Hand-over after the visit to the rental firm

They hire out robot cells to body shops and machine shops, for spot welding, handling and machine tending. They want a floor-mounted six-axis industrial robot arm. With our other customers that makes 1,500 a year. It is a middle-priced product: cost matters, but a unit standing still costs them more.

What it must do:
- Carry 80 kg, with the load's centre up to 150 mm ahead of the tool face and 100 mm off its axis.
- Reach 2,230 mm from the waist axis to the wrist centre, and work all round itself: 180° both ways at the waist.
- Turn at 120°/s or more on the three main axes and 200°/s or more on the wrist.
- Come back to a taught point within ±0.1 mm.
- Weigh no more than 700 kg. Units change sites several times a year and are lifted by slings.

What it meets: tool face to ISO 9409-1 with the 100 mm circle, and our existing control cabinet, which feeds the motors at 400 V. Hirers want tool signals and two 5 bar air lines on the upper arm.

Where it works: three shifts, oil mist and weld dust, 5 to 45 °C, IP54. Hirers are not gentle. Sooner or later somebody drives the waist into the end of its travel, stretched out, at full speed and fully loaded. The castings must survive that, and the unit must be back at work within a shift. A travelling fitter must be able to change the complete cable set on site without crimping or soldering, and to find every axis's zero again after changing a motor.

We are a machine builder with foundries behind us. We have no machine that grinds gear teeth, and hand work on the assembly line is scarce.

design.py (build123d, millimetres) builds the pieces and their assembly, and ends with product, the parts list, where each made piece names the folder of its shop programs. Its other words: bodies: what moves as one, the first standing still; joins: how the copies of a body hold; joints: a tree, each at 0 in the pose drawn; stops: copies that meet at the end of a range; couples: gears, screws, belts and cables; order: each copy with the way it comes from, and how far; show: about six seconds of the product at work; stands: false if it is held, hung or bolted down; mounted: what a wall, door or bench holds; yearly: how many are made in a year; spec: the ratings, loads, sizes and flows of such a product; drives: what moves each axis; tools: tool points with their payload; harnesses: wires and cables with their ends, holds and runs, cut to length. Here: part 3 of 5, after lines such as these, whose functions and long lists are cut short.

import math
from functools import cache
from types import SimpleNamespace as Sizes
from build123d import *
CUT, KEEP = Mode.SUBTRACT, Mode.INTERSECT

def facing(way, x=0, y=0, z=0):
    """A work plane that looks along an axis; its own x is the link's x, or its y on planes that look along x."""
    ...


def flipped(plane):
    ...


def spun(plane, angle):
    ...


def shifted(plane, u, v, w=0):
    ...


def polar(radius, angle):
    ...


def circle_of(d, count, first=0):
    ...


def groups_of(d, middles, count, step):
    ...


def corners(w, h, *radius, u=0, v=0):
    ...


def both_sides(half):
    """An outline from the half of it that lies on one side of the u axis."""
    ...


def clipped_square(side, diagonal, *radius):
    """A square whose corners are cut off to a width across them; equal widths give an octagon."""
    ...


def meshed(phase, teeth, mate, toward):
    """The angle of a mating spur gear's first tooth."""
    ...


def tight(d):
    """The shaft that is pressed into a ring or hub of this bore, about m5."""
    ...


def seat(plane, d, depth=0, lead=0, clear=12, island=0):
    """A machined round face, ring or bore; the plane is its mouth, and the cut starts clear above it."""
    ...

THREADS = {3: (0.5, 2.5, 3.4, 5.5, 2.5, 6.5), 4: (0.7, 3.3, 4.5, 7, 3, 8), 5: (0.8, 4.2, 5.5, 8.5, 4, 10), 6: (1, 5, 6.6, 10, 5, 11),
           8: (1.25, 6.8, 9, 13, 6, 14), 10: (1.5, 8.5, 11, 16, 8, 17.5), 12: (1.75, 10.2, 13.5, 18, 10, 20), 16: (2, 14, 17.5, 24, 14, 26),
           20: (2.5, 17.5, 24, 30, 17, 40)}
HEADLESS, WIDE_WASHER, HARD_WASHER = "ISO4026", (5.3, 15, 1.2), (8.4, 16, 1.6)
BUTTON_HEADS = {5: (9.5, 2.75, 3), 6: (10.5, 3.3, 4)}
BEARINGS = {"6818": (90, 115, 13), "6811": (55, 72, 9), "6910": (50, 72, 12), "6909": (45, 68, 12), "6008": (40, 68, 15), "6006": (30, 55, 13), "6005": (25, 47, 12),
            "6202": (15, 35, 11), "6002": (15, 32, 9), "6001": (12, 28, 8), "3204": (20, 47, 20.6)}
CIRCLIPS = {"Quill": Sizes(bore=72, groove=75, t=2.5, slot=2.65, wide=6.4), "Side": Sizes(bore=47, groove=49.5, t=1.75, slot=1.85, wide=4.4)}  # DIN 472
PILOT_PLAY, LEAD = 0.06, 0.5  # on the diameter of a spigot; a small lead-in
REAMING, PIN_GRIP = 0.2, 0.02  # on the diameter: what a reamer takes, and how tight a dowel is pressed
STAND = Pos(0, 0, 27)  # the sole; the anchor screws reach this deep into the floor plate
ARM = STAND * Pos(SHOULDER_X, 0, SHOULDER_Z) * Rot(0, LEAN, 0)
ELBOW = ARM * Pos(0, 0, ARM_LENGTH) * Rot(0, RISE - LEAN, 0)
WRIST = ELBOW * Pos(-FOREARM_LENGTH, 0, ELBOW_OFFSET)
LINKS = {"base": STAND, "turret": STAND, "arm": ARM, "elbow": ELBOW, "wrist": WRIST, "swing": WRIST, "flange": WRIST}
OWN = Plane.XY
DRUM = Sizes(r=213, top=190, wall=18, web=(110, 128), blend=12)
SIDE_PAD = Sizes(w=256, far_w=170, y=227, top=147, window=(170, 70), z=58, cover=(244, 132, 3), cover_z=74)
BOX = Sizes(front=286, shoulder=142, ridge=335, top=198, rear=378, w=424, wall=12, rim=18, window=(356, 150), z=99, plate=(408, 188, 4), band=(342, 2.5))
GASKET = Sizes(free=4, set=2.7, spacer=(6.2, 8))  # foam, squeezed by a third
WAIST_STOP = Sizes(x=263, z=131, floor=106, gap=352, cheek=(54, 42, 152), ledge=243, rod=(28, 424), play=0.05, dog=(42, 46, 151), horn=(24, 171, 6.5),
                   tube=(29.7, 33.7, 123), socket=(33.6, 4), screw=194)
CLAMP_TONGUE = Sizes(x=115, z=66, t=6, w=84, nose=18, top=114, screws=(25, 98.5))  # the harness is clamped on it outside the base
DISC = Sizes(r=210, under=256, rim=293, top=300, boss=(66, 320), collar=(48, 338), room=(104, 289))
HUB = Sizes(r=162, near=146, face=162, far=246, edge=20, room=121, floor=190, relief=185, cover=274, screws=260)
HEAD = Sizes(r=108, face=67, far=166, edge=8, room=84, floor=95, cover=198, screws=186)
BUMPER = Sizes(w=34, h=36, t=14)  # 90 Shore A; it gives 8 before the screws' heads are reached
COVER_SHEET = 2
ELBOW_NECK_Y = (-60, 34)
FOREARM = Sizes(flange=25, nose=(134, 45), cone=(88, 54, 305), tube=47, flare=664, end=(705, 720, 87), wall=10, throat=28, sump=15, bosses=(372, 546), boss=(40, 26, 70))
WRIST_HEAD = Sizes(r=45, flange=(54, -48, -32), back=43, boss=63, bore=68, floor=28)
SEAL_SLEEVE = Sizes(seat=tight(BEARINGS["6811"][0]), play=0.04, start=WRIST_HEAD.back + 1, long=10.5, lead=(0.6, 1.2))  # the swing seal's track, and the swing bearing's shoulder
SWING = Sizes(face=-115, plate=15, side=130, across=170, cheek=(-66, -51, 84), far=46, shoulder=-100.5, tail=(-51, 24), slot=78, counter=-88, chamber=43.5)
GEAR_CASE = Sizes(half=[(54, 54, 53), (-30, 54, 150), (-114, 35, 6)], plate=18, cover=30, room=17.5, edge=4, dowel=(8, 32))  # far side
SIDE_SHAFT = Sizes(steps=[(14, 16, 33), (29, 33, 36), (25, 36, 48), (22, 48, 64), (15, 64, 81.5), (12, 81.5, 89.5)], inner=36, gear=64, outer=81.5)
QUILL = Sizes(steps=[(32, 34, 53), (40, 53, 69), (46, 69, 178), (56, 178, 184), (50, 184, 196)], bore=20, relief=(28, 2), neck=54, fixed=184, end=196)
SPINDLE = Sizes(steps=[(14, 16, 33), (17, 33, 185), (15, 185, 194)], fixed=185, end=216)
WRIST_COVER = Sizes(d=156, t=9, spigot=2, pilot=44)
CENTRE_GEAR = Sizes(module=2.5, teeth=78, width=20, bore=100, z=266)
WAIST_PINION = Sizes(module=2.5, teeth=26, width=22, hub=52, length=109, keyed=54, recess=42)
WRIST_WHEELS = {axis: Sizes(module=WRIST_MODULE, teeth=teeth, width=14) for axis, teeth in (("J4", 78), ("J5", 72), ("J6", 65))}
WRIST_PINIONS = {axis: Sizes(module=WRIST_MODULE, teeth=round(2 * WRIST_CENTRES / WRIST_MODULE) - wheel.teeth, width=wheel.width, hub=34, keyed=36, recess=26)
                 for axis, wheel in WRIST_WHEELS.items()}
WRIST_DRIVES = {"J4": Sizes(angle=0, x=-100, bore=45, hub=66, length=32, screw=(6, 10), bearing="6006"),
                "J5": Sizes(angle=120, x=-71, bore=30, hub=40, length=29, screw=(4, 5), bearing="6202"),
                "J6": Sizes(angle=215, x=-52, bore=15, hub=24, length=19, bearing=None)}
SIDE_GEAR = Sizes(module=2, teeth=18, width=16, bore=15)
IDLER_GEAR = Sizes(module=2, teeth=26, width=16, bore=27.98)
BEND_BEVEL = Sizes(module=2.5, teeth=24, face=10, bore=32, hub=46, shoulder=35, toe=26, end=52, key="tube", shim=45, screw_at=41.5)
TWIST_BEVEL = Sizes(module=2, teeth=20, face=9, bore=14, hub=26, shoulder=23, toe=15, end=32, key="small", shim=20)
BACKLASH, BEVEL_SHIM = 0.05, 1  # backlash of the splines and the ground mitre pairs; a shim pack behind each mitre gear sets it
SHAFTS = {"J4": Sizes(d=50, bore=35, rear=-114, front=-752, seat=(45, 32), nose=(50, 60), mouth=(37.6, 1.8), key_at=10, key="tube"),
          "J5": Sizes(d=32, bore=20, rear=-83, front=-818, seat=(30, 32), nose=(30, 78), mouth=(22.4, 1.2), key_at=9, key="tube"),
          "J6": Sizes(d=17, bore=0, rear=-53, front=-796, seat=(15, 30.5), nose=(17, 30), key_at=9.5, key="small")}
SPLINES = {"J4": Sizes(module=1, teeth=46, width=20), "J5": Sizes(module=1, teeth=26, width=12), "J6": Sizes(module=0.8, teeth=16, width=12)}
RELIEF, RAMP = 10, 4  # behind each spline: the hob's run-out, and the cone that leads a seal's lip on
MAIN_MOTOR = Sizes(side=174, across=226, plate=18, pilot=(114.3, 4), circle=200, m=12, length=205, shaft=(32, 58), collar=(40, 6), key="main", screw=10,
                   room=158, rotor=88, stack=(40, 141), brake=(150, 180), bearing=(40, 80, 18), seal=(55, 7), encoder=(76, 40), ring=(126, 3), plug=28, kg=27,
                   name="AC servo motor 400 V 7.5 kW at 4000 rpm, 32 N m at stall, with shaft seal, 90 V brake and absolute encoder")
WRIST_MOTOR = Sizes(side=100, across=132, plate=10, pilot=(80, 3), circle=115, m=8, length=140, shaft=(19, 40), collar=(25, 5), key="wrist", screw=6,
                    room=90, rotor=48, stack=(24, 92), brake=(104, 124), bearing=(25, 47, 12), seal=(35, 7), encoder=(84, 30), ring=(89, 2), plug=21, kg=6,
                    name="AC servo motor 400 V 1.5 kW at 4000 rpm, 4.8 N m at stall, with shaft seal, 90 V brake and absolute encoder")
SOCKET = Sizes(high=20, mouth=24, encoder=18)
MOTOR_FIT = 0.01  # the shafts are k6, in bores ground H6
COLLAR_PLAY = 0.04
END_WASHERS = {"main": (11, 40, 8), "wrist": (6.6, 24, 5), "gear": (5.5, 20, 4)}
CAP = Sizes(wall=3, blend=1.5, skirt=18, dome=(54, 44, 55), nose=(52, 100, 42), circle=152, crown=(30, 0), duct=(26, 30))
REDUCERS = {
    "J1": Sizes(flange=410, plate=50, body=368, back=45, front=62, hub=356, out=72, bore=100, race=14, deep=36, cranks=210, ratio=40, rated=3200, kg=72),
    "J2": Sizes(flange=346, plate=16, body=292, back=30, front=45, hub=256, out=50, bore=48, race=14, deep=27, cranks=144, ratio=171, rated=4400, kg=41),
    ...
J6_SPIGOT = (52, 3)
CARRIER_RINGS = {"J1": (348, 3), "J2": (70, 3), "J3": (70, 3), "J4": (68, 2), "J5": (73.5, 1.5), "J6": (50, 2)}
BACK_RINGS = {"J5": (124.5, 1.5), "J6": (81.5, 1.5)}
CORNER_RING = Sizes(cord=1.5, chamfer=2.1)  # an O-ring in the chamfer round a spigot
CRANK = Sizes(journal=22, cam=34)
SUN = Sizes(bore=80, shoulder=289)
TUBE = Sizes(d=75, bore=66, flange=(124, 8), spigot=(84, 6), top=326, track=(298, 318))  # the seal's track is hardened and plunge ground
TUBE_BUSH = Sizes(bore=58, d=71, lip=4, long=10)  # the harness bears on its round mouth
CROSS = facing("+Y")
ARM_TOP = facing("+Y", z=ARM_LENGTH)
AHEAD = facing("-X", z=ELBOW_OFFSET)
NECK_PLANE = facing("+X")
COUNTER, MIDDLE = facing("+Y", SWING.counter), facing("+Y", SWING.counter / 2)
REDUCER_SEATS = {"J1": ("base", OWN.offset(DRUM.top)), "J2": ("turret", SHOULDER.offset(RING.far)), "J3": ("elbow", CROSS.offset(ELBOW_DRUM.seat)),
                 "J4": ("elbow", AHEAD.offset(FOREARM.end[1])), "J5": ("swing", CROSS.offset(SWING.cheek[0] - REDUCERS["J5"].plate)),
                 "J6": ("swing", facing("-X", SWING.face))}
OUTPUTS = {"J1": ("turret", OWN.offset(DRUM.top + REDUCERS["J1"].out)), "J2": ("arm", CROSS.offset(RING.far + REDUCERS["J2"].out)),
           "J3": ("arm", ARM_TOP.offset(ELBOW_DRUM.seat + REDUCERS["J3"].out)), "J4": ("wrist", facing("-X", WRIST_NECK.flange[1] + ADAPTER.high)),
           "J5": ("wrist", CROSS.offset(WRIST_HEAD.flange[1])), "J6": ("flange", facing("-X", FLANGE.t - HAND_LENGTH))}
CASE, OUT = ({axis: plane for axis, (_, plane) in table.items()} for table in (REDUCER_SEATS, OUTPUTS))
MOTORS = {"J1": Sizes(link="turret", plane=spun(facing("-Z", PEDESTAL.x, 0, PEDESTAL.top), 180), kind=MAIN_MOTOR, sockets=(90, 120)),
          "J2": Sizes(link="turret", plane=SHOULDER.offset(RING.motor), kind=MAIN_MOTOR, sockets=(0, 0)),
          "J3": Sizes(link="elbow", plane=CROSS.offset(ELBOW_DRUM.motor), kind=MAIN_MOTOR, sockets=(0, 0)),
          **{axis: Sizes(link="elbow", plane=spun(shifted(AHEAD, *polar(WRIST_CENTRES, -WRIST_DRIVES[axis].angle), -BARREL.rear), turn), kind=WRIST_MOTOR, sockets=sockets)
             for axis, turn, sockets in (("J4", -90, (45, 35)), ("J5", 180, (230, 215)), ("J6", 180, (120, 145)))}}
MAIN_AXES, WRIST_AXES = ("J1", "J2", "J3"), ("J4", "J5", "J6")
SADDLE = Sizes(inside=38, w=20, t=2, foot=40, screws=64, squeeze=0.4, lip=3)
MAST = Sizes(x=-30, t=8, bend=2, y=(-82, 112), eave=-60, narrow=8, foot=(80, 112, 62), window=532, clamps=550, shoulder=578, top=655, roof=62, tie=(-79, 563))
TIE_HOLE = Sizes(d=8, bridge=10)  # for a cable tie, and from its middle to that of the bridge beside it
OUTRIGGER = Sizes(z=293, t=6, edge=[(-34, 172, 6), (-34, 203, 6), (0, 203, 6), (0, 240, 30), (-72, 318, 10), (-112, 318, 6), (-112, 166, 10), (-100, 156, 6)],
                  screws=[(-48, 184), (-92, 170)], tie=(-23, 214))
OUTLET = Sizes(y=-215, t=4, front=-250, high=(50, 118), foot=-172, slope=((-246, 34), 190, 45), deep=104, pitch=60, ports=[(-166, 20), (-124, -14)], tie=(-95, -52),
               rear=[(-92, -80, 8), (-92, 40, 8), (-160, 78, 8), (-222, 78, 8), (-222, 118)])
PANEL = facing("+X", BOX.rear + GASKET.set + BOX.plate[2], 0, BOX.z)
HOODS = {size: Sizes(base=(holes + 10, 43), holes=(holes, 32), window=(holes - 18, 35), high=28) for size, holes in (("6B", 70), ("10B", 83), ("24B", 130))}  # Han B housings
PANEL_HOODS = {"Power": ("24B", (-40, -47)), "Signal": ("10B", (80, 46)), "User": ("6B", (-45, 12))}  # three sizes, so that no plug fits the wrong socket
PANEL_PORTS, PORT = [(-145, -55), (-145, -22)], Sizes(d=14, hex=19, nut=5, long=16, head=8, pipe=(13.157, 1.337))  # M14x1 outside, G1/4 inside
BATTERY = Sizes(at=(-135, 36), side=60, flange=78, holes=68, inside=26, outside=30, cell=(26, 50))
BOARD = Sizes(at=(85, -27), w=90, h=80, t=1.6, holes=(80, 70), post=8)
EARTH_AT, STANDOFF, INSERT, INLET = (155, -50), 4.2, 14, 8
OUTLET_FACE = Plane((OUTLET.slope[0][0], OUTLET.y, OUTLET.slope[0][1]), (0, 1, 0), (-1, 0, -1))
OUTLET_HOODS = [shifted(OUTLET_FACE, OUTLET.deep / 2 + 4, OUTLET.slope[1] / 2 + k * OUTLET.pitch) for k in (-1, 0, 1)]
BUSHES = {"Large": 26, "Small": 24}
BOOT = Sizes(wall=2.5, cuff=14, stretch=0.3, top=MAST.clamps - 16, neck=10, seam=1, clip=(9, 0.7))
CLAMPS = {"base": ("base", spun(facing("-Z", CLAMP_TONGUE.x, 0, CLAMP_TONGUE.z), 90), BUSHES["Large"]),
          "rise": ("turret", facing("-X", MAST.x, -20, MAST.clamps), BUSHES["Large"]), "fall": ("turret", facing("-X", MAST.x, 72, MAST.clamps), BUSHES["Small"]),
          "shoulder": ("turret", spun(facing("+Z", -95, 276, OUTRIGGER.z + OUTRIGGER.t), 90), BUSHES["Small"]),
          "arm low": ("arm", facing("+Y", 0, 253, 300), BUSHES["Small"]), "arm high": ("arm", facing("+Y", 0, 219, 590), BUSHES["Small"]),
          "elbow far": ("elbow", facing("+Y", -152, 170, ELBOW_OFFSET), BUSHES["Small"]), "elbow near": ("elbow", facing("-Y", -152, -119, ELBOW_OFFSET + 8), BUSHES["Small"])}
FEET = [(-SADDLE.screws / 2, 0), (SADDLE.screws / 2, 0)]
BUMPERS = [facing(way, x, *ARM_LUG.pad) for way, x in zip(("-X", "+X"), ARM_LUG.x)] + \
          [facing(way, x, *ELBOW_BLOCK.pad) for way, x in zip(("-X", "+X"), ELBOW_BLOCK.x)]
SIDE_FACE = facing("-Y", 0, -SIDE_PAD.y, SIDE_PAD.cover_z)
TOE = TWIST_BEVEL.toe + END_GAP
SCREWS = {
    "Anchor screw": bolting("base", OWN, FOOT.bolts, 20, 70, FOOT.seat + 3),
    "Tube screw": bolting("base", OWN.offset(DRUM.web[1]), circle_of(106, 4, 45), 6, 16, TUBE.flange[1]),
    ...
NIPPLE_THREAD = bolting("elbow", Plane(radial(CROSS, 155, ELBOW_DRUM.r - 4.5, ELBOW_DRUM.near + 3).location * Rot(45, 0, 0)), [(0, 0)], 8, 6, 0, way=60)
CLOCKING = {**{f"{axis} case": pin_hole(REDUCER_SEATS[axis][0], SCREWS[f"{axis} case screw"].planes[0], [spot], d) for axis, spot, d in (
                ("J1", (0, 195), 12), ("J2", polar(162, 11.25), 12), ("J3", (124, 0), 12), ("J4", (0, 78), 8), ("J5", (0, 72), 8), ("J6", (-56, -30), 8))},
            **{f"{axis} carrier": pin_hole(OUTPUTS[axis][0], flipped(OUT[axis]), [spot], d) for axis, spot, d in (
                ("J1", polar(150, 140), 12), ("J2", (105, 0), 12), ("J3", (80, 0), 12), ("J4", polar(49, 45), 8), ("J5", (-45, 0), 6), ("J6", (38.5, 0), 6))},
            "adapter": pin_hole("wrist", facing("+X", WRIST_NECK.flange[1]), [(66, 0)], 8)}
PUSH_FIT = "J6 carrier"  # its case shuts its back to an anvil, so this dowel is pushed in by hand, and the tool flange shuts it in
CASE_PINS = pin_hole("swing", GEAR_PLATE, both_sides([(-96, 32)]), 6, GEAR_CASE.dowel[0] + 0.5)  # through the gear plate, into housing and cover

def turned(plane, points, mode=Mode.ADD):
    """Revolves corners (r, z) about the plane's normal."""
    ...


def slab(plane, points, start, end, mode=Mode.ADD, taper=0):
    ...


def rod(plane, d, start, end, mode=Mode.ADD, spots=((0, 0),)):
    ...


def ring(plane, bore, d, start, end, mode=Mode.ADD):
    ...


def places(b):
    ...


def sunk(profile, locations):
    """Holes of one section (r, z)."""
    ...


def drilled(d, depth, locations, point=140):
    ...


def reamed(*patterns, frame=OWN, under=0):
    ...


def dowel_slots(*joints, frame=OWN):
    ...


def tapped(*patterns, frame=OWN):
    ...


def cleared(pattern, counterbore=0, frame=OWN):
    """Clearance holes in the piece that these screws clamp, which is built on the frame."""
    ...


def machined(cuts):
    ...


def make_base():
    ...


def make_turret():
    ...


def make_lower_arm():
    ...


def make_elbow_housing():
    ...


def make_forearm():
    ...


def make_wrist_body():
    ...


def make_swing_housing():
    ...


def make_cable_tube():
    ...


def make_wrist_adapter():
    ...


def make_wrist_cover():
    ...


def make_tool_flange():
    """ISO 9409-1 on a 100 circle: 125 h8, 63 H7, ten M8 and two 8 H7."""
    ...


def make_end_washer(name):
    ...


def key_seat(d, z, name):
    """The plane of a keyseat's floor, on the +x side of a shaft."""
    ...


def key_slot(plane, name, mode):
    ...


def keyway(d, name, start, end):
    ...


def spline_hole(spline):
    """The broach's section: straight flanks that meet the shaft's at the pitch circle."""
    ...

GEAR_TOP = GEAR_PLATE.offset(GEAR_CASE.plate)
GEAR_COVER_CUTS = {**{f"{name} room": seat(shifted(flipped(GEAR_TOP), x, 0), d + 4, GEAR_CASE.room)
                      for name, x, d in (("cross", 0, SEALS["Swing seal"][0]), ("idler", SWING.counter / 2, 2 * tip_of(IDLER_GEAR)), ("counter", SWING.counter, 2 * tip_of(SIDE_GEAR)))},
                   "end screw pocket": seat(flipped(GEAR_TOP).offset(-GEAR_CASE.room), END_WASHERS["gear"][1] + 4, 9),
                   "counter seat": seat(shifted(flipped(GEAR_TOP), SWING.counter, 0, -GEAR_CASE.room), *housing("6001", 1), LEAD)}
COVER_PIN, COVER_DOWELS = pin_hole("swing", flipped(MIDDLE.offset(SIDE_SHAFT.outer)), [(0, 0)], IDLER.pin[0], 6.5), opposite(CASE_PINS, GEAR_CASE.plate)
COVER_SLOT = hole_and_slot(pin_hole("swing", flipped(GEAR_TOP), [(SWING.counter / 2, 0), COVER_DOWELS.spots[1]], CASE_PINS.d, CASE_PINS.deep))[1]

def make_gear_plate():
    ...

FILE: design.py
def make_gear_cover():
    with BuildPart() as cover:
        slab(GEAR_TOP, both_sides(GEAR_CASE.half), 0, GEAR_CASE.cover)
        fillet(cover.edges().group_by(Axis.Y)[-1], GEAR_CASE.edge)
        machined(GEAR_COVER_CUTS)
        cleared("Gear case screw", GEAR_CASE.cover)
        cleared("Gear cover screw", GEAR_CASE.cover)
        tapped("Gear cover plug")
        reamed(COVER_PIN)
        drilled(THREADS[CASE_PINS.d][2], CASE_PINS.deep, places(COVER_DOWELS)[:1])
        dowel_slots(COVER_SLOT)
    return cover.part

# Sheet metal
def folded(plane, line, t, start, end, bend=1):
    """A bent strip: its face along the line of corners, its thickness to the left, the bends' inside radius in thicknesses."""
    spots, left, right = [Vector(*p) for p in line], [], []
    for k, here in enumerate(spots):
        into, out = (here - spots[k - 1] if k else spots[1] - here).normalized(), (spots[k + 1] - here if k + 1 < len(spots) else here - spots[k - 1]).normalized()
        turn, across = round(into.cross(out).Z, 6), Vector(0, 0, 1).cross(into + out) * (t / (1 + into.dot(out)))
        right.append((here.X, here.Y, t * (bend + 1 if turn > 0 else bend if turn else 0)))
        left.append((here.X + across.X, here.Y + across.Y, t * (bend if turn > 0 else bend + 1 if turn else 0)))
    slab(plane, right + left[::-1], start, end)


def make_side_cover():
    with BuildPart() as cover:
        slab(OWN, corners(*SIDE_PAD.cover[:2], 6), 0, SIDE_PAD.cover[2])
        rod(OWN, THREADS[6][2], 0, SIDE_PAD.cover[2], CUT, SCREWS["Side cover screw"].spots)
    return cover.part


def make_arm_cover(end):
    with BuildPart() as cover:
        rod(OWN, end.cover, 0, COVER_SHEET)
        rod(OWN, THREADS[5][2], 0, COVER_SHEET, CUT, circle_of(end.screws, 6))
    return cover.part


def make_connector_panel():
    t = BOX.plate[2]
    with BuildPart() as panel:
        slab(OWN, corners(*BOX.plate[:2], 8), -t, 0)
        rod(OWN, THREADS[6][2], -t, 0, CUT, SCREWS["Panel screw"].spots)
        rod(OWN, PORT.d + 0.5, -t, 0, CUT, PANEL_PORTS)
        rod(shifted(OWN, *BOARD.at), STANDOFF, -t, 0, CUT, corners(*BOARD.holes))
        for size, (u, v) in PANEL_HOODS.values():
            slab(OWN, corners(*HOODS[size].window, 2, u=u, v=v), -t, 0, CUT)
        slab(shifted(OWN, *BATTERY.at), corners(BATTERY.side + 1, BATTERY.side + 1, 12), -t, 0, CUT)
        tapped("Large hood screw", "Medium hood screw", "Small hood screw", "Battery screw", "Earth screw", frame=PANEL)
    return panel.part


# Each gasket: its edge, its window, its spacers
GASKETS = {"Panel gasket": (corners(*BOX.plate[:2], 8), corners(*BOX.window, 10), SCREWS["Panel screw"].spots),
           "Side gasket": (corners(*SIDE_PAD.cover[:2], 6), corners(*SIDE_PAD.window, 15, v=SIDE_PAD.z + 8 - SIDE_PAD.cover_z), SCREWS["Side cover screw"].spots)}


def make_gasket(name):
    edge, window, spacers = GASKETS[name]
    with BuildPart() as gasket:
        slab(OWN, edge, 0, GASKET.free)
        slab(OWN, window, 0, GASKET.free, CUT)
        rod(OWN, GASKET.spacer[1], 0, GASKET.free, CUT, spacers)
    return gasket.part


def make_cable_mast():
    m = MAST
    with BuildPart() as mast:
        folded(facing("-Y"), [(m.x - m.roof, m.top), (m.x, m.top), (m.x, DISC.top), (m.x + m.foot[2], DISC.top)], m.t, -m.y[1], -m.y[0], m.bend)
        slab(facing("+X"), [(m.y[0] - 1, DISC.top - 1), (m.foot[0], DISC.top - 1), (m.foot[0], 340, 20), (44, 420, 40), (44, m.window, 12), (m.y[0] - 1, m.window)], -100, 100, CUT)
        slab(facing("+X"), [(m.y[0] - 1, m.shoulder), (m.narrow, m.shoulder, 6), (m.narrow, m.top - 38, 6), (m.eave, m.top - 38), (m.eave, m.top + 9), (m.y[0] - 1, m.top + 9)], -100, 100, CUT)
        slab(facing("+X"), [(m.y[1] + 1, m.top - 50), (m.y[1] + 1, m.top + 9), (m.foot[0] - 24, m.top + 9), (m.foot[0] - 24, m.top - 50, 6)], -100, 100, CUT)
        rod(facing("+X", m.x, m.tie[0] + TIE_HOLE.bridge, m.tie[1]), TIE_HOLE.d, 0, m.t, CUT)
        cleared("Mast screw")
        tapped("Turret clamp screw")
    return mast.part


def make_outrigger():
    with BuildPart() as outrigger:
        slab(OWN.offset(OUTRIGGER.z), OUTRIGGER.edge, 0, OUTRIGGER.t)
        rod(facing("+Z", *OUTRIGGER.tie, OUTRIGGER.z), TIE_HOLE.d, 0, OUTRIGGER.t, CUT, circle_of(2 * TIE_HOLE.bridge, 2))
        cleared("Outrigger screw")
        tapped("Turret clamp screw")
    return outrigger.part


def make_clamp_tongue():
    c, wall = CLAMP_TONGUE, BOX.front + BOX.wall + CLAMP_TONGUE.t
    with BuildPart() as tongue:
        folded(facing("-Y"), [(c.x - c.nose, c.z), (wall, c.z), (wall, c.top)], c.t, -c.w / 2, c.w / 2, 1.5)
        cleared("Tongue screw")
        tapped("Base clamp screw")
    return tongue.part


def make_saddle():
    s = SADDLE
    half, high = s.inside / 2, s.inside - s.squeeze
    with BuildPart() as saddle:
        folded(facing("-Y"), [(-s.foot, 0), (-half, 0), (-half, high), (half, high), (half, 0), (s.foot, 0)], s.t, -s.w / 2, s.w / 2)
        rod(OWN, THREADS[6][2], 0, s.t, CUT, FEET)
    return saddle.part


def make_outlet_bracket():
    o, bend = OUTLET, 2 * OUTLET.t
    along = Plane(OUTLET_FACE.origin, OUTLET_FACE.x_dir, OUTLET_FACE.y_dir)
    slope = [along.from_local_coords((0, bend, w)) for w in (0, o.slope[1])]
    with BuildPart() as bracket:
        slab(facing("-Y"), [(o.front + bend, o.high[1]), (o.front + bend, o.high[0]), *((p.X, p.Z) for p in slope), *o.rear], -o.y - o.t, -o.y)
        folded(OWN, [(o.foot, ELBOW_NECK_Y[0]), (o.front, ELBOW_NECK_Y[0]), (o.front, o.y), (o.front + bend + 1, o.y)], o.t, *o.high)
        folded(along, [(0, bend + 0.01), (0, 0), (o.deep, 0)], o.t, 0, o.slope[1])
        for plane in OUTLET_HOODS:
            slab(plane, corners(*HOODS["6B"].window, 2), -o.t, 0, CUT)
        rod(facing("-Y"), PORT.d + 0.5, -o.y - o.t, -o.y, CUT, o.ports)
        rod(facing("-Y", o.tie[0] - TIE_HOLE.bridge, 0, o.tie[1]), TIE_HOLE.d, -o.y - o.t, -o.y, CUT)
        cleared("Outlet screw")
        tapped("Outlet hood screw", "Outlet side screw", "Outlet front screw")
    return bracket.part


# Mouldings
def make_bumper():
    with BuildPart() as bumper:
        slab(OWN, corners(BUMPER.w, BUMPER.h, 3), 0, BUMPER.t, taper=3)
        sunk([(0, 0), (2.75, 0), (2.75, 3), (5.5, 3), (6, BUMPER.t), (0, BUMPER.t)], SCREWS["Bumper screw"].spots)
    return bumper.part


BOOT_PLANE = OWN.offset(DISC.collar[1] - BOOT.cuff)
BOOT_NECK = facing("+Z", *tuple(CLAMPS["rise"][1].offset(SADDLE.inside / 2).origin)[:2])
BOOT_SEAM = Plane(OWN.origin, BOOT_NECK.origin, BOOT_NECK.origin.cross(OWN.z_dir))


def boot_form(wall):
    """The room inside the waist's boot, or with a wall its outside: a cuff on the turret's collar, and a neck that is tied round the harness under its clamp."""
    top = BOOT.top - BOOT_PLANE.origin.Z
    neck, cuff, bundle = BOOT_NECK, DISC.collar[0] - BOOT.stretch + wall, BUSHES["Large"] / 2 + 1 + wall
    with BuildPart(mode=Mode.PRIVATE) as form:
        loft([Face(Wire.make_circle(r, plane)) for r, plane in ((cuff, OWN), (cuff, OWN.offset(BOOT.cuff + 2)), (bundle, neck.offset(top - BOOT.neck)), (bundle, neck.offset(top)))], ruled=True)
    return form.part


def make_waist_boot():
    with BuildPart() as boot:
        add(boot_form(BOOT.wall))
        add(boot_form(0), mode=CUT)
        reach, top = BOOT_NECK.origin.length, BOOT.top - BOOT_PLANE.origin.Z
        slab(BOOT_SEAM, [(0, 0), (2 * reach, 0), (2 * reach, top), (reach, top)], -BOOT.seam / 2, BOOT.seam / 2, CUT)
    return boot.part


def inside_corners(part):
    """The edges where two faces meet in a hollow angle."""
    found = []
    for edge in part.edges():
        normals = [face.normal_at(edge @ 0.5) for face in part.faces() if edge in face.edges()]
        if len(normals) == 2 and normals[0].get_angle(normals[1]) > 10 and part.is_inside(edge @ 0.5 + (normals[0] - normals[1]) * 0.2):
            found.append(edge)
    return found


def cap_form(wall):
    """The encoder cap's outside, or with a wall the room inside it."""
    c, side = CAP, MAIN_MOTOR.side - 2 * wall
    with BuildPart(mode=Mode.PRIVATE) as form:
        slab(OWN, clipped_square(side, side, 8 - wall), 0, c.skirt - wall, taper=3)
        fillet(form.edges().group_by(Axis.Z)[-1], 4 - wall)
        turned(spun(OWN, 180), [(0, 0), (c.dome[0] + 3 - wall, 0), (c.dome[0] - wall, c.skirt + 12 - wall, 8), (c.dome[1] - wall, c.dome[2] - wall, 10 - wall), (0, c.dome[2] - wall)])
        with BuildPart() as nose:
            slab(OWN, corners(c.nose[1] - 2 * wall, c.nose[0] - 2 * wall, 8 - wall, u=c.nose[1] / 2), 0, c.nose[2] - wall, taper=3)
            fillet(nose.edges().group_by(Axis.Z)[-1], c.blend + c.wall - wall)
        fillet(inside_corners(form.part), c.blend + wall)
    return form.part


CAP_SCREWS = circle_of(CAP.circle, 4, 45)


def make_encoder_cap():
    c = CAP
    with BuildPart() as cap:
        add(cap_form(0))
        add(cap_form(c.wall), mode=CUT)
        for spot in CAP_SCREWS:
            turned(shifted(OWN, *spot), [(0, 0), (5, 0), (5.4, c.skirt - 1), (0, c.skirt - 1)])
        sunk([(0, 0), (3, 0), (2.75, c.skirt), (0, c.skirt)], CAP_SCREWS)
        lid, top = MAIN_MOTOR.encoder[1], c.dome[2]
        turned(shifted(OWN, *c.crown), [(0, lid), (5, lid), (5.4, top - 1), (0, top - 1)])
        sunk([(0, lid), (3, lid), (2.75, top), (0, top)], [c.crown])
        slab(facing("+X"), [(-c.duct[0] / 2 - 2, 0), (c.duct[0] / 2 + 2, 0), (c.duct[0] / 2 + 0.3, c.duct[1] + 0.3), (-c.duct[0] / 2 - 0.3, c.duct[1] + 0.3)], c.nose[1] - 8, c.nose[1] + 1, CUT)
    return cap.part


def make_junction_board():
    """Brings the six encoder cables, their supply and the battery together"""
    with BuildPart() as board:
        slab(OWN, corners(BOARD.w, BOARD.h), 0, BOARD.t)
        rod(OWN, 3.2, 0, BOARD.t, CUT, corners(*BOARD.holes))
    return board.part


# Bought: servo motors. The flange face is z = 0 and the shaft points to +z.
def motor_bearings(m):
    return [-m.plate - m.bearing[2] + 2, -m.length + 2]


def socket_seats(m):
    """Where the power socket and the encoder socket stand."""
    return [facing("+X", m.side / 2, 0, 40 - m.length), facing("+X", CAP.nose[1] + 2 if m is MAIN_MOTOR else m.side / 2, 0, -m.length - CAP.duct[1] / 2)]


def make_motor_frame(m):
    _, outer, wide = m.bearing
    with BuildPart() as frame:
        slab(OWN, clipped_square(m.side, m.across, 4), -m.plate, 0)
        slab(OWN, clipped_square(m.side, m.side, 4), -m.length, -m.plate)
        for z in m.stack:
            with BuildPart(mode=CUT):
                rod(OWN, 2 * m.side, -z - 1.5, -z)
                slab(OWN, clipped_square(m.side - 2, m.side - 2, 3), -z - 1.5, -z, CUT)
        turned(OWN, [(0, 0), ((m.pilot[0] - PILOT_PLAY) / 2, 0), ((m.pilot[0] - PILOT_PLAY) / 2, m.pilot[1] - LEAD), (m.pilot[0] / 2 - LEAD, m.pilot[1]), (0, m.pilot[1])])
        ring(OWN, m.ring[0] - 1.6 * m.ring[1], m.ring[0] + m.ring[1], -0.8 * m.ring[1], 0, CUT)
        rod(OWN, THREADS[m.m][2], -m.plate, 0, CUT, circle_of(m.circle, 4, 45))
        front, rear = motor_bearings(m)
        rod(OWN, m.room, rear + wide, front, CUT)
        rod(OWN, outer, rear, front + wide, CUT)
        rod(OWN, m.collar[0] + 1, -m.length, m.pilot[1], CUT)
        rod(OWN, m.seal[0], m.pilot[1] - m.seal[1], m.pilot[1], CUT)
        if m is MAIN_MOTOR:
            rod(OWN, 5, -m.length, 12 - m.length, CUT, CAP_SCREWS)
    return frame.part


def make_motor_stator(m):
    bore, (front, rear) = m.rotor / 2 + 1, m.stack
    with BuildPart() as stator:
        ring(OWN, 2 * bore, m.room, -rear, -front)
        turned(OWN, [(bore + 3, -rear - 6, 3), (m.room / 2 - 6, -rear - 6, 3), (m.room / 2 - 6, 3.5 - front, 3), (bore + 3, 3.5 - front, 3)])
    return stator.part


def make_motor_rotor(m):
    d, reach = m.shaft
    with BuildPart() as rotor:
        rod(OWN, m.collar[0] - COLLAR_PLAY, -m.length, m.collar[1])
        rod(OWN, d + MOTOR_FIT, 0, reach)
        rod(OWN, m.rotor, -m.stack[1], -m.stack[0])
        rod(OWN, m.rotor + 20, -m.brake[0] - 7, -m.brake[0] - 4)  # brake disc
        rod(OWN, 10, -m.length - 14, -m.length)
        rod(OWN, 48, -m.length - 14, -m.length - 12)  # code disc
        key_slot(key_seat(d, (reach + m.collar[1]) / 2, m.key), m.key, Mode.ADD)
        rod(OWN, m.screw, reach - 2.5 * m.screw, reach, CUT)
    return rotor.part


def make_motor_brake(m):
    with BuildPart() as brake:
        ring(OWN, m.collar[0] + 6, m.room, -m.brake[1], -m.brake[0])
        rod(OWN, m.rotor + 24, -m.brake[0] - 7.2, -m.brake[0] - 3.8, CUT)
    return brake.part


def make_motor_encoder(m):
    d, high = m.encoder
    with BuildPart() as encoder:
        turned(OWN, [(0, -m.length - high), (d / 2, -m.length - high, 3 if m is MAIN_MOTOR else 6), (d / 2, -m.length), (0, -m.length)])
        reach = socket_seats(m)[1].origin.X
        slab(OWN, corners(reach, CAP.duct[0], u=reach / 2), -m.length - CAP.duct[1], -m.length)
        rod(OWN, 54, -m.length - 16, -m.length, CUT)
        if m is MAIN_MOTOR:
            rod(OWN, 5, -m.length - high, 12 - m.length - high, CUT, [CAP.crown])
    return encoder.part


def make_angled_socket(d):
    """A socket that can be turned on its foot; its mouth looks along +x."""
    with BuildPart() as socket:
        rod(OWN, d + 2, 0, 4)
        turned(OWN, [(0, 0), (d / 2 - 1, 0), (d / 2 - 1, SOCKET.high + d / 2, 5), (0, SOCKET.high + d / 2)])
        rod(facing("+X", z=SOCKET.high), d - 5, 0, SOCKET.mouth)
    return socket.part


# Bought: cycloidal reducers
def race_of(r):
    """Bore and outside of a reducer's main bearings, and where the two begin."""
    outer = r.body - (16 if r.race > 8 else 8)
    return outer - 2 * r.race, outer, (3 - r.back, r.front - 6 - r.race)


def gearing_of(r):
    """Where the crank gears begin, how thick each disc is, and the posts' diameter."""
    low = 3 - r.back + r.race
    return low + 1, (r.out - r.deep - low - 13) / 2, round(r.cranks * 0.28)


def spigot_ring(axis):
    """The O-ring round a case's spigot: its middle diameter, cord and height."""
    r = REDUCERS[axis]
    return (r.body - 2.4, 3, -12) if axis in MAIN_AXES else (r.body - 1.6, 2, r.plate + 5 if axis == "J5" else -4.5)


def face_groove(plane, middle, cord):
    ring(plane, middle - 1.3 * cord, middle + 1.3 * cord, -0.8 * cord, 0, CUT)


def dowel_seat(name, frame):
    h = CLOCKING[name]
    rod(Plane(frame.location.inverse() * places(h)[0]), h.d if name == PUSH_FIT else h.d - PIN_GRIP, 0, h.d, CUT)


def make_reducer_case(axis):
    r = REDUCERS[axis]
    _, outer, (rear, front) = race_of(r)
    with BuildPart() as case:
        if axis == "J6":
            slab(OWN, clipped_square(SWING.side, SWING.across, 3), 0, r.plate)
            rod(OWN, r.flange, 0, r.front)
            rod(OWN, J6_SPIGOT[0] - PILOT_PLAY, -J6_SPIGOT[1], 0)
            rod(OWN, r.bore + 4, -J6_SPIGOT[1], rear, CUT)
        else:
            turned(OWN, [(0, 0), (r.flange / 2, 0), (r.flange / 2, r.plate - 1), (r.flange / 2 - 1, r.plate), (0, r.plate)])
            rod(OWN, r.body - PILOT_PLAY, -r.back, r.front)
            middle, cord, z = spigot_ring(axis)
            ring(OWN, middle - 0.8 * cord, r.body, z - 0.62 * cord, z + 0.62 * cord, CUT)
        rod(OWN, outer, rear - 1 if axis == "J6" else -r.back, r.front, CUT)
        ring(OWN, outer - r.race, outer, rear + r.race, front)  # pin ring
        cleared(f"{axis} case screw", 20 * (axis in WRIST_AXES), CASE[axis])
        dowel_seat(f"{axis} case", CASE[axis])
        if axis == "J5":
            ring(OWN, WRIST_COVER.pilot, outer, 0, rear - 0.5)  # end wall
            rod(OWN, THREADS[8][5], 0, rear, CUT, SCREWS["J5 carrier screw"].spots)
            tapped("Wrist cover screw", frame=CASE[axis])
        if axis in BACK_RINGS:
            face_groove(flipped(OWN), *BACK_RINGS[axis])
    return case.part


def carrier_frame(axis):
    return OUT[axis].offset(-REDUCERS[axis].out)


def carrier_screws(axis):
    return {"J1": ["J1 carrier screw", "J1 front screw"], "J6": ["Flange screw"]}.get(axis, [f"{axis} carrier screw"])


def make_reducer_carrier(axis):
    r = REDUCERS[axis]
    journal, _, (rear, _) = race_of(r)
    with BuildPart() as carrier:
        rod(OWN, journal - 0.06, rear, r.out)
        rod(OWN, r.hub - PILOT_PLAY, r.front + 1, r.out)
        if axis in MAIN_AXES:
            gears, _, post = gearing_of(r)
            rod(OWN, journal, gears - 1, r.out - r.deep, CUT)
            rod(OWN, post, gears - 1, r.out - r.deep, spots=circle_of(r.cranks, 3, 60))
            rod(OWN, CRANK.journal, rear + 2, r.out - r.deep + 10, CUT, circle_of(r.cranks, 3))
        face_groove(OWN.offset(r.out), *CARRIER_RINGS[axis])
        dowel_seat(f"{axis} carrier", carrier_frame(axis))
        if axis == "J5":
            rod(OWN, WRIST_HEAD.bore - PILOT_PLAY, r.out, r.out + 3)
            cleared("J5 carrier screw", 16, carrier_frame(axis))
        else:
            tapped(*carrier_screws(axis), frame=carrier_frame(axis))
        rod(OWN, r.bore + 0.08, rear, r.out + 3, CUT)
        if axis not in ("J2", "J3"):
            rod(OWN, r.bore + 10.08, rear + 2.96, rear + 10.04, CUT)  # the input's own bearing
    return carrier.part


def make_reducer_disc(axis):
    """The lobes and their eccentricity are left off"""
    r = REDUCERS[axis]
    _, thick, post = gearing_of(r)
    with BuildPart() as disc:
        ring(OWN, r.bore + 6, race_of(r)[1] - 2 * r.race - 1, 0, thick)
        rod(OWN, post + 5, 0, thick, CUT, circle_of(r.cranks, 3, 60))
        rod(OWN, CRANK.cam, 0, thick, CUT, circle_of(r.cranks, 3))
    return disc.part


def make_reducer_crank(axis):
    r = REDUCERS[axis]
    gears = gearing_of(r)[0]
    with BuildPart() as crank:
        rod(OWN, CRANK.journal, 5 - r.back, r.out - r.deep + 10)
        rod(OWN, CRANK.cam, gears, r.out - r.deep - 1)
        rod(OWN, r.cranks - r.bore - 1, gears, gears + 8)
    return crank.part


APEXES = {"J5": -CASE["J5"].origin.Y, "J6": SWING.face - SWING.counter}
INPUT_KEYS = {axis: key_seat(g.bore, APEXES[axis] + side * (start + g.end) / 2, g.key) for axis, g, start, side in (("J5", BEND_BEVEL, BEND_BEVEL.toe, -1), ("J6", TWIST_BEVEL, TOE, 1))}


def make_reducer_input(axis):
    r = REDUCERS[axis]
    rear = race_of(r)[2][0]
    with BuildPart() as gear:
        if axis not in ("J2", "J3"):
            ring(OWN, r.bore - 2, r.bore + 10, rear + 3, rear + 10)
        if axis == "J1":
            low, shoulder = CENTRE_GEAR.z - DRUM.top, SUN.shoulder - DRUM.top
            rod(OWN, tight(r.bore), rear, shoulder - 2)
            rod(OWN, r.bore + 10, low - 3, low)
            rod(OWN, BEARINGS["6818"][0] + 6, low, shoulder)
            rod(OWN, tight(BEARINGS["6818"][0]), low, shoulder + BEARINGS["6818"][2])
            key_slot(key_seat(r.bore, low + CENTRE_GEAR.width / 2, "sun"), "sun", Mode.ADD)
            rod(OWN, SUN.bore, rear, 2 * shoulder, CUT)
        elif axis in MAIN_AXES:
            start = (MOTORS[axis].plane.origin - CASE[axis].origin).Y + MAIN_MOTOR.collar[1]
            ring(OWN, MAIN_MOTOR.shaft[0], r.bore, start, r.out - r.deep + 8)
            rod(OWN, WAIST_PINION.recess, start + WAIST_PINION.keyed, r.out, CUT)
            keyway(MAIN_MOTOR.shaft[0], "main", start, start + WAIST_PINION.keyed)
        elif axis == "J4":
            rod(OWN, r.bore, rear, r.front - 4)
            rod(OWN, SHAFTS[axis].d + 1, rear, RELIEF, CUT)
            slab(OWN, spline_hole(SPLINES[axis]), rear, r.front, CUT)
        elif axis == "J5":
            apex, g = APEXES[axis], BEND_BEVEL
            rod(OWN, r.bore, rear, apex - g.end - BEVEL_SHIM)
            rod(OWN, tight(g.bore), rear, apex - g.toe)
            key_slot(INPUT_KEYS[axis], g.key, CUT)
        else:
            apex, g = APEXES[axis], TWIST_BEVEL
            rod(OWN, r.bore, apex + g.end + BEVEL_SHIM, r.front)
            rod(OWN, tight(g.bore), apex + TOE, r.front)
            key_slot(INPUT_KEYS[axis], g.key, CUT)
            tapped("Input end screw", frame=CASE[axis])
    return gear.part


# Bought: standard parts
@cache
def make_screw(m, length, head="ISO4762"):
    d, high, key = BUTTON_HEADS[m] if head == "ISO7380" else (THREADS[m][3], m, THREADS[m][4])
    crown = [(d / 2, 0.15 * high), (0.42 * d, 0.6 * high), (0.2 * d + 0.4, high)] if head == "ISO7380" else [(d / 2, 0.9 * high), (0.45 * d, high)]
    with BuildPart() as screw:
        turned(OWN, [(0, -length), (m / 2 - 0.5, -length), (m / 2, 0.5 - length), (m / 2, 0), (d / 2, 0), *crown, (0, high)])
        slab(OWN, circle_of(key / math.cos(math.radians(30)), 6), 0.45 * high, high, CUT)
    return screw.part


@cache
def make_set_screw(m, length):
    with BuildPart() as screw:
        rod(OWN, m, -length, 0)
        chamfer(screw.edges().filter_by(GeomType.CIRCLE), 0.5)
        slab(OWN, circle_of(m / 2 / math.cos(math.radians(30)), 6), -m / 2, 0, CUT)
    return screw.part


@cache
def make_ring(bore, d, high):
    with BuildPart() as washer:
        ring(OWN, bore, d, 0, high)
    return washer.part


def make_bearing_ring(name, inner):
    """The row of balls is a ridge on the outer ring, which runs in the inner ring's groove"""
    bore, d, wide = BEARINGS[name]
    seat, split, ball = (bore if inner else d) / 2, round(bore + 0.32 * (d - bore), 1) / 2 + 0.05 * (not inner), round((d - bore) / 16, 1)
    edge = seat + (0.3 if inner else -0.3)
    with BuildPart() as race:
        turned(OWN, [(edge, wide), (seat, wide - 0.3), (seat, 0.3), (edge, 0), (split, 0), (split, wide / 2 - ball), (split - ball, wide / 2), (split, wide / 2 + ball), (split, wide)])
    return race.part


def make_lip_seal(bore, d, wide):
    """Its open side, +z, faces the grease."""
    shape = [(0.2, 0), (1, 0), (1, 1), (0.75, 1), (0.75, 0.3), (0.45, 0.3), (0.35, 0.85), (0, 0.85), (0, 0.6)]  # shares of its height and width
    with BuildPart() as seal:
        turned(OWN, [((bore + u * (d - bore)) / 2, v * wide) for u, v in shape])
    return seal.part


def make_circlip(name):
    c = CIRCLIPS[name]
    with BuildPart() as clip:
        ring(OWN, c.groove - 2 * c.wide, c.groove, 0, c.t)
        slab(OWN, [(0, 0), polar(c.groove, -18), polar(c.groove, 18)], 0, c.t, CUT)
        rod(OWN, 2.5, 0, c.t, CUT, groups_of(c.groove - c.wide, (0,), 2, 50))
    return clip.part


def make_tube_bush():
    b = TUBE_BUSH
    with BuildPart() as bush:
        turned(OWN, [(TUBE.bore / 2, -b.long), (TUBE.bore / 2, 0), (b.d / 2, 0), (b.d / 2, b.lip, 1), (b.bore / 2, b.lip, 5), (b.bore / 2, -b.long, 3)])
    return bush.part


def make_boot_clip():
    (wide, t), r = BOOT.clip, DISC.collar[0] - BOOT.stretch + BOOT.wall - 0.2
    with BuildPart() as clip:
        ring(OWN, 2 * r, 2 * (r + t), 0, wide)
        rod(facing("+X", 0, r + wide / 2 + t / 2, wide / 2), wide, -10, 10)  # the worm's housing
    return clip.part


def make_grease_nipple():
    b = NIPPLE_THREAD
    with BuildPart() as nipple:
        turned(OWN, [(1, -b.length), (b.m / 2, -b.length), (b.m / 2, 5), (2.2, 8), (2.2, 10), (3.4, 12, 1), (2, 15), (1, 15)])
        slab(OWN, circle_of(11 / math.cos(math.radians(30)), 6), 0.5, 5)
    return nipple.part


@cache
def make_o_ring(middle, cord):
    with BuildPart() as o_ring:
        Torus(middle / 2, cord / 2)
    return o_ring.part


@cache
def make_key(name):
    with BuildPart() as key:
        key_slot(OWN, name, Mode.ADD)
    return key.part


def make_pin(d, long):
    with BuildPart() as pin:
        rod(OWN, d, 0, long)
        chamfer(pin.edges().filter_by(GeomType.CIRCLE), min(d / 10, 1.2))
    return pin.part


DOG_CUTS = {f"{end} socket": seat(plane.offset(WAIST_STOP.dog[1] / 2), *WAIST_STOP.socket, LEAD) for end, plane in (("near", OWN), ("far", flipped(OWN)))}
TUBE_START = WAIST_STOP.dog[1] / 2 - WAIST_STOP.socket[1]


def make_stop_dog():
    """The turret's finger pushes its horn along the rod, so that the waist passes 180 degrees both ways before it stops."""
    s = WAIST_STOP
    (thick, long, shoe), (horn, top, blend) = s.dog, s.horn
    half = [(s.floor + 0.5 - s.z, long / 2, 3), (shoe - s.z, long / 2, 2), (shoe - s.z, horn / 2, blend), (top - s.z, horn / 2, 3)]
    with BuildPart() as dog:
        slab(facing("+X"), both_sides(half), -thick / 2, thick / 2)
        rod(OWN, s.rod[0], -long / 2, long / 2, CUT)
        machined(DOG_CUTS)
    return dog.part


def stop_rod_section():
    r, long, lead = (WAIST_STOP.rod[0] - WAIST_STOP.play) / 2, WAIST_STOP.rod[1], 1.2
    return [(0, 0), (r - lead, 0), (r, lead), (r, long - lead), (r - lead, long), (0, long)]


def make_stop_rod():
    with BuildPart() as bar:
        turned(OWN, stop_rod_section())
        tapped("Rod screw", frame=ROD_PLANE)
    return bar.part


def make_crush_tube():
    with BuildPart() as tube:
        ring(OWN, *WAIST_STOP.tube[:2], 0, WAIST_STOP.tube[2])
    return tube.part


@cache
def make_cable_bush(bore):
    with BuildPart() as bush:
        slab(facing("-Y"), corners(SADDLE.inside, SADDLE.inside, 2, v=SADDLE.inside / 2), -SADDLE.w / 2, SADDLE.w / 2)
        for side in ("-Y", "+Y"):
            slab(facing(side, z=SADDLE.inside / 2 + 1), corners(SADDLE.inside + 3, SADDLE.inside + 2, 3), SADDLE.w / 2, SADDLE.w / 2 + SADDLE.lip)
        rod(facing("-Y", z=SADDLE.inside / 2), bore, -SADDLE.w, SADDLE.w, CUT)
    return bush.part


@cache
def make_hood(size, lid=False):
    """A bulkhead housing with its insert and locking pegs, and on the elbow its hinged lid and a sealed rear shell with an M12 inlet."""
    h = HOODS[size]
    with BuildPart() as hood:
        slab(OWN, corners(*h.base, 4), 0, 4)
        slab(OWN, corners(h.window[0] + 8, h.base[1], 4), 4, h.high)
        slab(OWN, corners(h.window[0] - 4, h.window[1] - 2, 2), -INSERT, 0)
        rod(facing("+X", z=h.high - 8), 6, -h.window[0] / 2 - 9, h.window[0] / 2 + 9)
        if lid:
            slab(OWN, corners(h.window[0] + 10, h.base[1] + 3, 5), h.high, h.high + 14, taper=8)
            rod(facing("+X", 0, h.base[1] / 2 + 1, h.high), 7, -16, 16)
            slab(OWN, circle_of(16, 6), -INSERT - INLET, -INSERT)
        else:
            slab(OWN, corners(*h.window, 2), h.high - 10, h.high, CUT)
        rod(OWN, THREADS[4][2], 0, 4, CUT, corners(*h.holes))
    return hood.part


@cache
def make_air_port():
    with BuildPart() as port:
        slab(OWN, circle_of(PORT.hex / math.cos(math.radians(30)), 6), 0, PORT.head)
        rod(OWN, PORT.d, -PORT.long, 0)
        rod(OWN, 6, -PORT.long, PORT.head, CUT)
        rod(OWN, PORT.pipe[0], 1, PORT.head, CUT)
    return port.part


@cache
def make_nut(m, across, high):
    with BuildPart() as nut:
        slab(OWN, circle_of(across / math.cos(math.radians(30)), 6), 0, high)
        rod(OWN, m, 0, high, CUT)
    return nut.part


CELL_SPOTS = corners(BATTERY.cell[0] + 1.5, BATTERY.cell[0] + 1.5)


def make_battery_box():
    b = BATTERY
    with BuildPart() as box:
        slab(OWN, corners(b.side, b.side, 12), -b.inside, b.outside)
        slab(OWN, corners(b.flange, b.flange, 4), 0, 4)
        rod(OWN, b.cell[0] + 0.4, b.outside - b.cell[1], b.outside, CUT, CELL_SPOTS)
        rod(OWN, THREADS[4][2], 0, 4, CUT, corners(b.holes, b.holes))
        rod(OWN, 4, b.outside - 12, b.outside, CUT)
    return box.part


def make_battery_lid():
    with BuildPart() as lid:
        slab(OWN, corners(BATTERY.side, BATTERY.side, 12), 0, 4)
        rod(OWN, THREADS[4][2], 0, 4, CUT)
    return lid.part


def make_cell():
    with BuildPart() as cell:
        rod(OWN, BATTERY.cell[0], 0, BATTERY.cell[1])
    return cell.part


# Where the turning pieces stand, with their teeth in mesh
def at(link, plane):
    return LINKS[link] * plane.location


def copies(piece, link, planes):
    return [at(link, plane) * piece for plane in planes]


def screws(name):
    b = SCREWS[name]
    screw = make_set_screw(b.m, b.length) if b.head == HEADLESS else make_screw(b.m, b.length, b.head)
    return [LINKS[b.link] * place * Pos(0, 0, b.grip + (b.washer[2] if b.washer else 0)) * screw for place in places(b)]


def washers(*names):
    return [LINKS[b.link] * place * Pos(0, 0, b.grip) * make_ring(*b.washer) for b in map(SCREWS.get, names) for place in places(b)]


def dowels(d):
    return [LINKS[h.link] * places(h)[0] * Pos(0, 0, -d) * make_pin(d, 2 * d) for h in CLOCKING.values() if h.d == d]


def shims(g, planes):
    return copies(make_ring(g.bore + 0.1, g.shim, BEVEL_SHIM), "wrist", [plane.offset(g.end) for plane in planes])


def corner_ring(link, bore):
    """The O-ring in the chamfer of this bore."""
    inset = CORNER_RING.chamfer * (1 - math.sqrt(0.5))
    return at(link, bore.plane.offset(-inset)) * make_o_ring(bore.d + 2 * inset, CORNER_RING.cord)


def in_motors(axes, piece, planes=(OWN,)):
    return [at(MOTORS[axis].link, MOTORS[axis].plane) * plane.location * piece for axis in axes for plane in planes]


def on_rotors(axes, piece, z=0):
    return [at(MOTORS[axis].link, ROTORS[axis].offset(z)) * piece for axis in axes]


def motor_seals(axes, m):
    """The lip seal in each motor's pilot keeps the gear room's grease from its bearings and its brake"""
    return in_motors(axes, make_lip_seal(m.collar[0] - COLLAR_PLAY, *m.seal), [OWN.offset(m.pilot[1] - m.seal[1])])


def socket_place(axis, k):
    motor = MOTORS[axis]
    return at(motor.link, motor.plane) * spun(socket_seats(motor.kind)[k], motor.sockets[k]).location


def in_reducer(axis, piece, spots=((0, 0, 0),)):
    return [at(*REDUCER_SEATS[axis]) * Pos(*spot) * piece for spot in spots]

def on_carrier(axis, piece, spots=((0, 0, 0),)):
    return [at(OUTPUTS[axis][0], carrier_frame(axis)) * Pos(*spot) * piece for spot in spots]


def main_bearings(axis):
    bore, outer, starts = race_of(REDUCERS[axis])
    return in_reducer(axis, make_ring(bore, outer, REDUCERS[axis].race), [(0, 0, z) for z in starts])


def output_seal(axis):
    bore, outer, _ = race_of(REDUCERS[axis])
    return in_reducer(axis, make_ring(bore, outer, 5), [(0, 0, REDUCERS[axis].front - 5)])


def discs(axis):
    gears, thick, _ = gearing_of(REDUCERS[axis])
    return on_carrier(axis, make_reducer_disc(axis), [(0, 0, gears + 9 + k * (thick + 1)) for k in (0, 1)])


def cranks(axis):
    return on_carrier(axis, make_reducer_crank(axis), circle_of(REDUCERS[axis].cranks, 3))


def case_ring(axis):
    middle, cord, z = spigot_ring(axis)
    return in_reducer(axis, make_o_ring(middle, cord), [(0, 0, z)])


def carrier_ring(axis):
    return in_reducer(axis, make_o_ring(*CARRIER_RINGS[axis]), [(0, 0, REDUCERS[axis].out - 0.4 * CARRIER_RINGS[axis][1])])


def back_ring(axis):
    return in_reducer(axis, make_o_ring(*BACK_RINGS[axis]), [(0, 0, 0.4 * BACK_RINGS[axis][1])])


ROTORS = {axis: MOTORS[axis].plane for axis in MAIN_AXES} | {
    axis: spun(Plane(MOTORS[axis].plane.origin, AHEAD.x_dir, AHEAD.z_dir), meshed(0, WRIST_WHEELS[axis].teeth, WRIST_PINIONS[axis].teeth, -WRIST_DRIVES[axis].angle)) for axis in WRIST_AXES}
SUN_PLANE = spun(CASE["J1"], 180 / CENTRE_GEAR.teeth)
CROSS_PHASE = 180 / TWIST_BEVEL.teeth
IDLER_PHASE = meshed(CROSS_PHASE, SIDE_GEAR.teeth, IDLER_GEAR.teeth, 180)
COUNTER_PHASE = meshed(IDLER_PHASE, IDLER_GEAR.teeth, SIDE_GEAR.teeth, 180)
SIDE_PLANES = [spun(CROSS, CROSS_PHASE), spun(COUNTER, COUNTER_PHASE)]
BEND_INPUT, TWIST_INPUT = spun(CASE["J5"], 180 / BEND_BEVEL.teeth), spun(CASE["J6"], CROSS_PHASE - COUNTER_PHASE)
SHAFT_PLANES = {axis: AHEAD.offset(-s.rear) for axis, s in SHAFTS.items()}
PORT_PLANES = {"base": [shifted(PANEL, *spot) for spot in PANEL_PORTS], "elbow": [facing("-Y", x, OUTLET.y, z) for x, z in OUTLET.ports]}
CAP_PLANE = flipped(OWN.offset(-MAIN_MOTOR.length))
BOARD_PLANE = SCREWS["Board screw"].planes[0]
BATTERY_PLANE = shifted(PANEL, *BATTERY.at)
STOP_PLANE = facing("-Y", WAIST_STOP.x, 0, WAIST_STOP.z)
ROD_PLANE = STOP_PLANE.offset(-WAIST_STOP.rod[1] / 2)
TWIST_PLANES = [NECK_PLANE, *SIDE_PLANES, TWIST_INPUT.offset(APEXES["J6"])]
DOWEL_SIZES = {12: "Large dowel", 8: "Medium dowel", 6: "Small dowel"}
# Each ball bearing: size, link, where its copies stand. One ring is pressed and the other slides: the outer one, except in the idler. Between two shafts both are pressed.
BALL_BEARINGS = {"Centre": ("6818", "turret", [OWN.offset(SUN.shoulder)]), "Roll": ("6909", "elbow", [AHEAD.offset(FOREARM.nose[0])]),
                 **{f"{axis} wheel": (w.bearing, "elbow", [AHEAD.offset(-w.x)]) for axis, w in WRIST_DRIVES.items() if w.bearing},
                 "Neck": ("6008", "wrist", [NECK_PLANE.offset(QUILL.neck)]), "Quill": ("6910", "wrist", [NECK_PLANE.offset(QUILL.fixed)]),
                 "Spindle": ("6002", "wrist", [NECK_PLANE.offset(SPINDLE.fixed)]),
                 "Cross": ("3204", "wrist", [CROSS.offset(SIDE_SHAFT.inner)]), "Swing": ("6811", "wrist", [CROSS.offset(SEAL_SLEEVE.start + SEAL_SLEEVE.long)]),
                 "Side": ("6005", "swing", [COUNTER.offset(SIDE_SHAFT.inner)]), "Cover": ("6001", "swing", [COUNTER.offset(SIDE_SHAFT.outer)]),
                 "Idler": ("6001", "swing", [MIDDLE.offset(SIDE_SHAFT.gear + k * BEARINGS["6001"][2]) for k in (0, 1)])}


def bearing_rings(name, inner):
    size, link, planes = BALL_BEARINGS[name]
    return copies(make_bearing_ring(size, inner), link, planes)


if __name__ == "__main__":
    saddle, gear_washer = make_saddle(), make_end_washer("gear")
    main_end, wrist_end = MAIN_MOTOR.collar[1] + WAIST_PINION.keyed, WRIST_MOTOR.collar[1] + WRIST_PINIONS["J4"].keyed
    assembly = Compound(children=[
        STAND * make_base(),  # Base-1
        STAND * make_turret(),  # Turret-1
        ARM * make_lower_arm(),  # Lower arm-1
        ELBOW * make_elbow_housing(),  # Elbow housing-1
        ELBOW * make_forearm(),  # Forearm-1
        at("wrist", OUT["J4"]) * make_wrist_adapter(),  # Wrist adapter-1
        WRIST * make_wrist_body(),  # Wrist body-1
        WRIST * make_swing_housing(),  # Swing housing-1
        WRIST * make_gear_plate(),  # Gear plate-1
        WRIST * make_gear_cover(),  # Gear cover-1
        at("swing", flipped(CASE["J5"])) * make_wrist_cover(),  # Wrist cover-1
        at("flange", OUT["J6"]) * make_tool_flange(),  # Tool flange-1
        STAND * Pos(0, 0, DRUM.web[1]) * make_cable_tube(),  # Cable tube-1
        at("base", SIDE_FACE.offset(GASKET.set)) * make_side_cover(),  # Side cover-1
        at("base", PANEL) * make_connector_panel(),  # Connector panel-1
        at("base", SCREWS["Panel screw"].planes[0]) * make_gasket("Panel gasket"),  # Panel gasket-1
        at("base", SIDE_FACE) * make_gasket("Side gasket"),  # Side gasket-1
        *[STAND * place * make_ring(*GASKET.spacer, GASKET.set) for name in ("Panel screw", "Side cover screw") for place in places(SCREWS[name])],  # Gasket spacer
        at("base", BOARD_PLANE) * make_junction_board(),  # Junction board-1
        at("base", STOP_PLANE) * make_stop_dog(),  # Stop dog-1
        at("base", ROD_PLANE) * make_stop_rod(),  # Stop rod-1
        *copies(make_crush_tube(), "base", [plane.offset(TUBE_START) for plane in (flipped(STOP_PLANE), STOP_PLANE)]),  # Crush tube
        *copies(make_tube_bush(), "base", [flipped(OWN.offset(DRUM.web[1] - TUBE.spigot[1])), OWN.offset(TUBE.top)]),  # Tube bush
        at("turret", BOOT_PLANE) * make_waist_boot(),  # Waist boot-1
        at("turret", BOOT_PLANE.offset(2)) * make_boot_clip(),  # Boot clip-1
        STAND * make_clamp_tongue(),  # Clamp tongue-1
        STAND * make_cable_mast(),  # Cable mast-1
        STAND * make_outrigger(),  # Outrigger-1
        ELBOW * make_outlet_bracket(),  # Outlet bracket-1
        at("arm", CROSS.offset(HUB.far)) * make_arm_cover(HUB),  # Hub cover-1
        at("arm", ARM_TOP.offset(HEAD.far)) * make_arm_cover(HEAD),  # Head cover-1
        *copies(make_bumper(), "arm", BUMPERS),  # Bumper
        *[at(link, plane) * saddle for link, plane, _ in CLAMPS.values()],  # Saddle
        *[at(link, plane) * make_cable_bush(bore) for link, plane, bore in list(CLAMPS.values())[:2]],  # Large cable bush
        *[at(link, plane) * make_cable_bush(bore) for link, plane, bore in list(CLAMPS.values())[2:]],  # Small cable bush
        *in_motors(MAIN_AXES, make_encoder_cap(), [CAP_PLANE]),  # Encoder cap
        *in_motors(MAIN_AXES, make_screw(5, 25), [shifted(CAP_PLANE, *spot, CAP.skirt) for spot in CAP_SCREWS] + [shifted(CAP_PLANE, *CAP.crown, CAP.dome[2])]),  # Cap screw
        *in_motors(MAIN_AXES, make_motor_frame(MAIN_MOTOR)),  # Main motor frame
        *in_motors(MAIN_AXES, make_motor_stator(MAIN_MOTOR)),  # Main motor stator
        *in_motors(MAIN_AXES, make_motor_brake(MAIN_MOTOR)),  # Main motor brake
        *in_motors(MAIN_AXES, make_motor_encoder(MAIN_MOTOR)),  # Main motor encoder
        *in_motors(MAIN_AXES, make_ring(*MAIN_MOTOR.bearing), [OWN.offset(z) for z in motor_bearings(MAIN_MOTOR)]),  # Main motor bearing
        *motor_seals(MAIN_AXES, MAIN_MOTOR),  # Main motor seal
        *on_rotors(MAIN_AXES, make_motor_rotor(MAIN_MOTOR)),  # Main motor rotor
        *in_motors(MAIN_AXES, make_o_ring(*MAIN_MOTOR.ring), [OWN.offset(-0.4 * MAIN_MOTOR.ring[1])]),  # Main motor O ring
        *[socket_place(axis, 0) * make_angled_socket(MAIN_MOTOR.plug) for axis in MAIN_AXES],  # Main motor power socket
        *[socket_place(axis, 1) * make_angled_socket(SOCKET.encoder) for axis in MAIN_AXES],  # Main motor signal socket
        *on_rotors(MAIN_AXES, make_end_washer("main"), main_end),  # Main end washer
        *on_rotors(MAIN_AXES, make_screw(MAIN_MOTOR.screw, 30), main_end + END_WASHERS["main"][2]),  # Main end screw
        *in_motors(WRIST_AXES, make_motor_frame(WRIST_MOTOR)),  # Wrist motor frame
        *in_motors(WRIST_AXES, make_motor_stator(WRIST_MOTOR)),  # Wrist motor stator
        *in_motors(WRIST_AXES, make_motor_brake(WRIST_MOTOR)),  # Wrist motor brake
        *in_motors(WRIST_AXES, make_motor_encoder(WRIST_MOTOR)),  # Wrist motor encoder
        *in_motors(WRIST_AXES, make_ring(*WRIST_MOTOR.bearing), [OWN.offset(z) for z in motor_bearings(WRIST_MOTOR)]),  # Wrist motor bearing
        *motor_seals(WRIST_AXES, WRIST_MOTOR),  # Wrist motor seal
        *on_rotors(WRIST_AXES, make_motor_rotor(WRIST_MOTOR)),  # Wrist motor rotor
        *in_motors(WRIST_AXES, make_o_ring(*WRIST_MOTOR.ring), [OWN.offset(-0.4 * WRIST_MOTOR.ring[1])]),  # Wrist motor O ring
        *[socket_place(axis, 0) * make_angled_socket(WRIST_MOTOR.plug) for axis in WRIST_AXES],  # Wrist motor power socket
        *[socket_place(axis, 1) * make_angled_socket(SOCKET.encoder) for axis in WRIST_AXES],  # Wrist motor signal socket
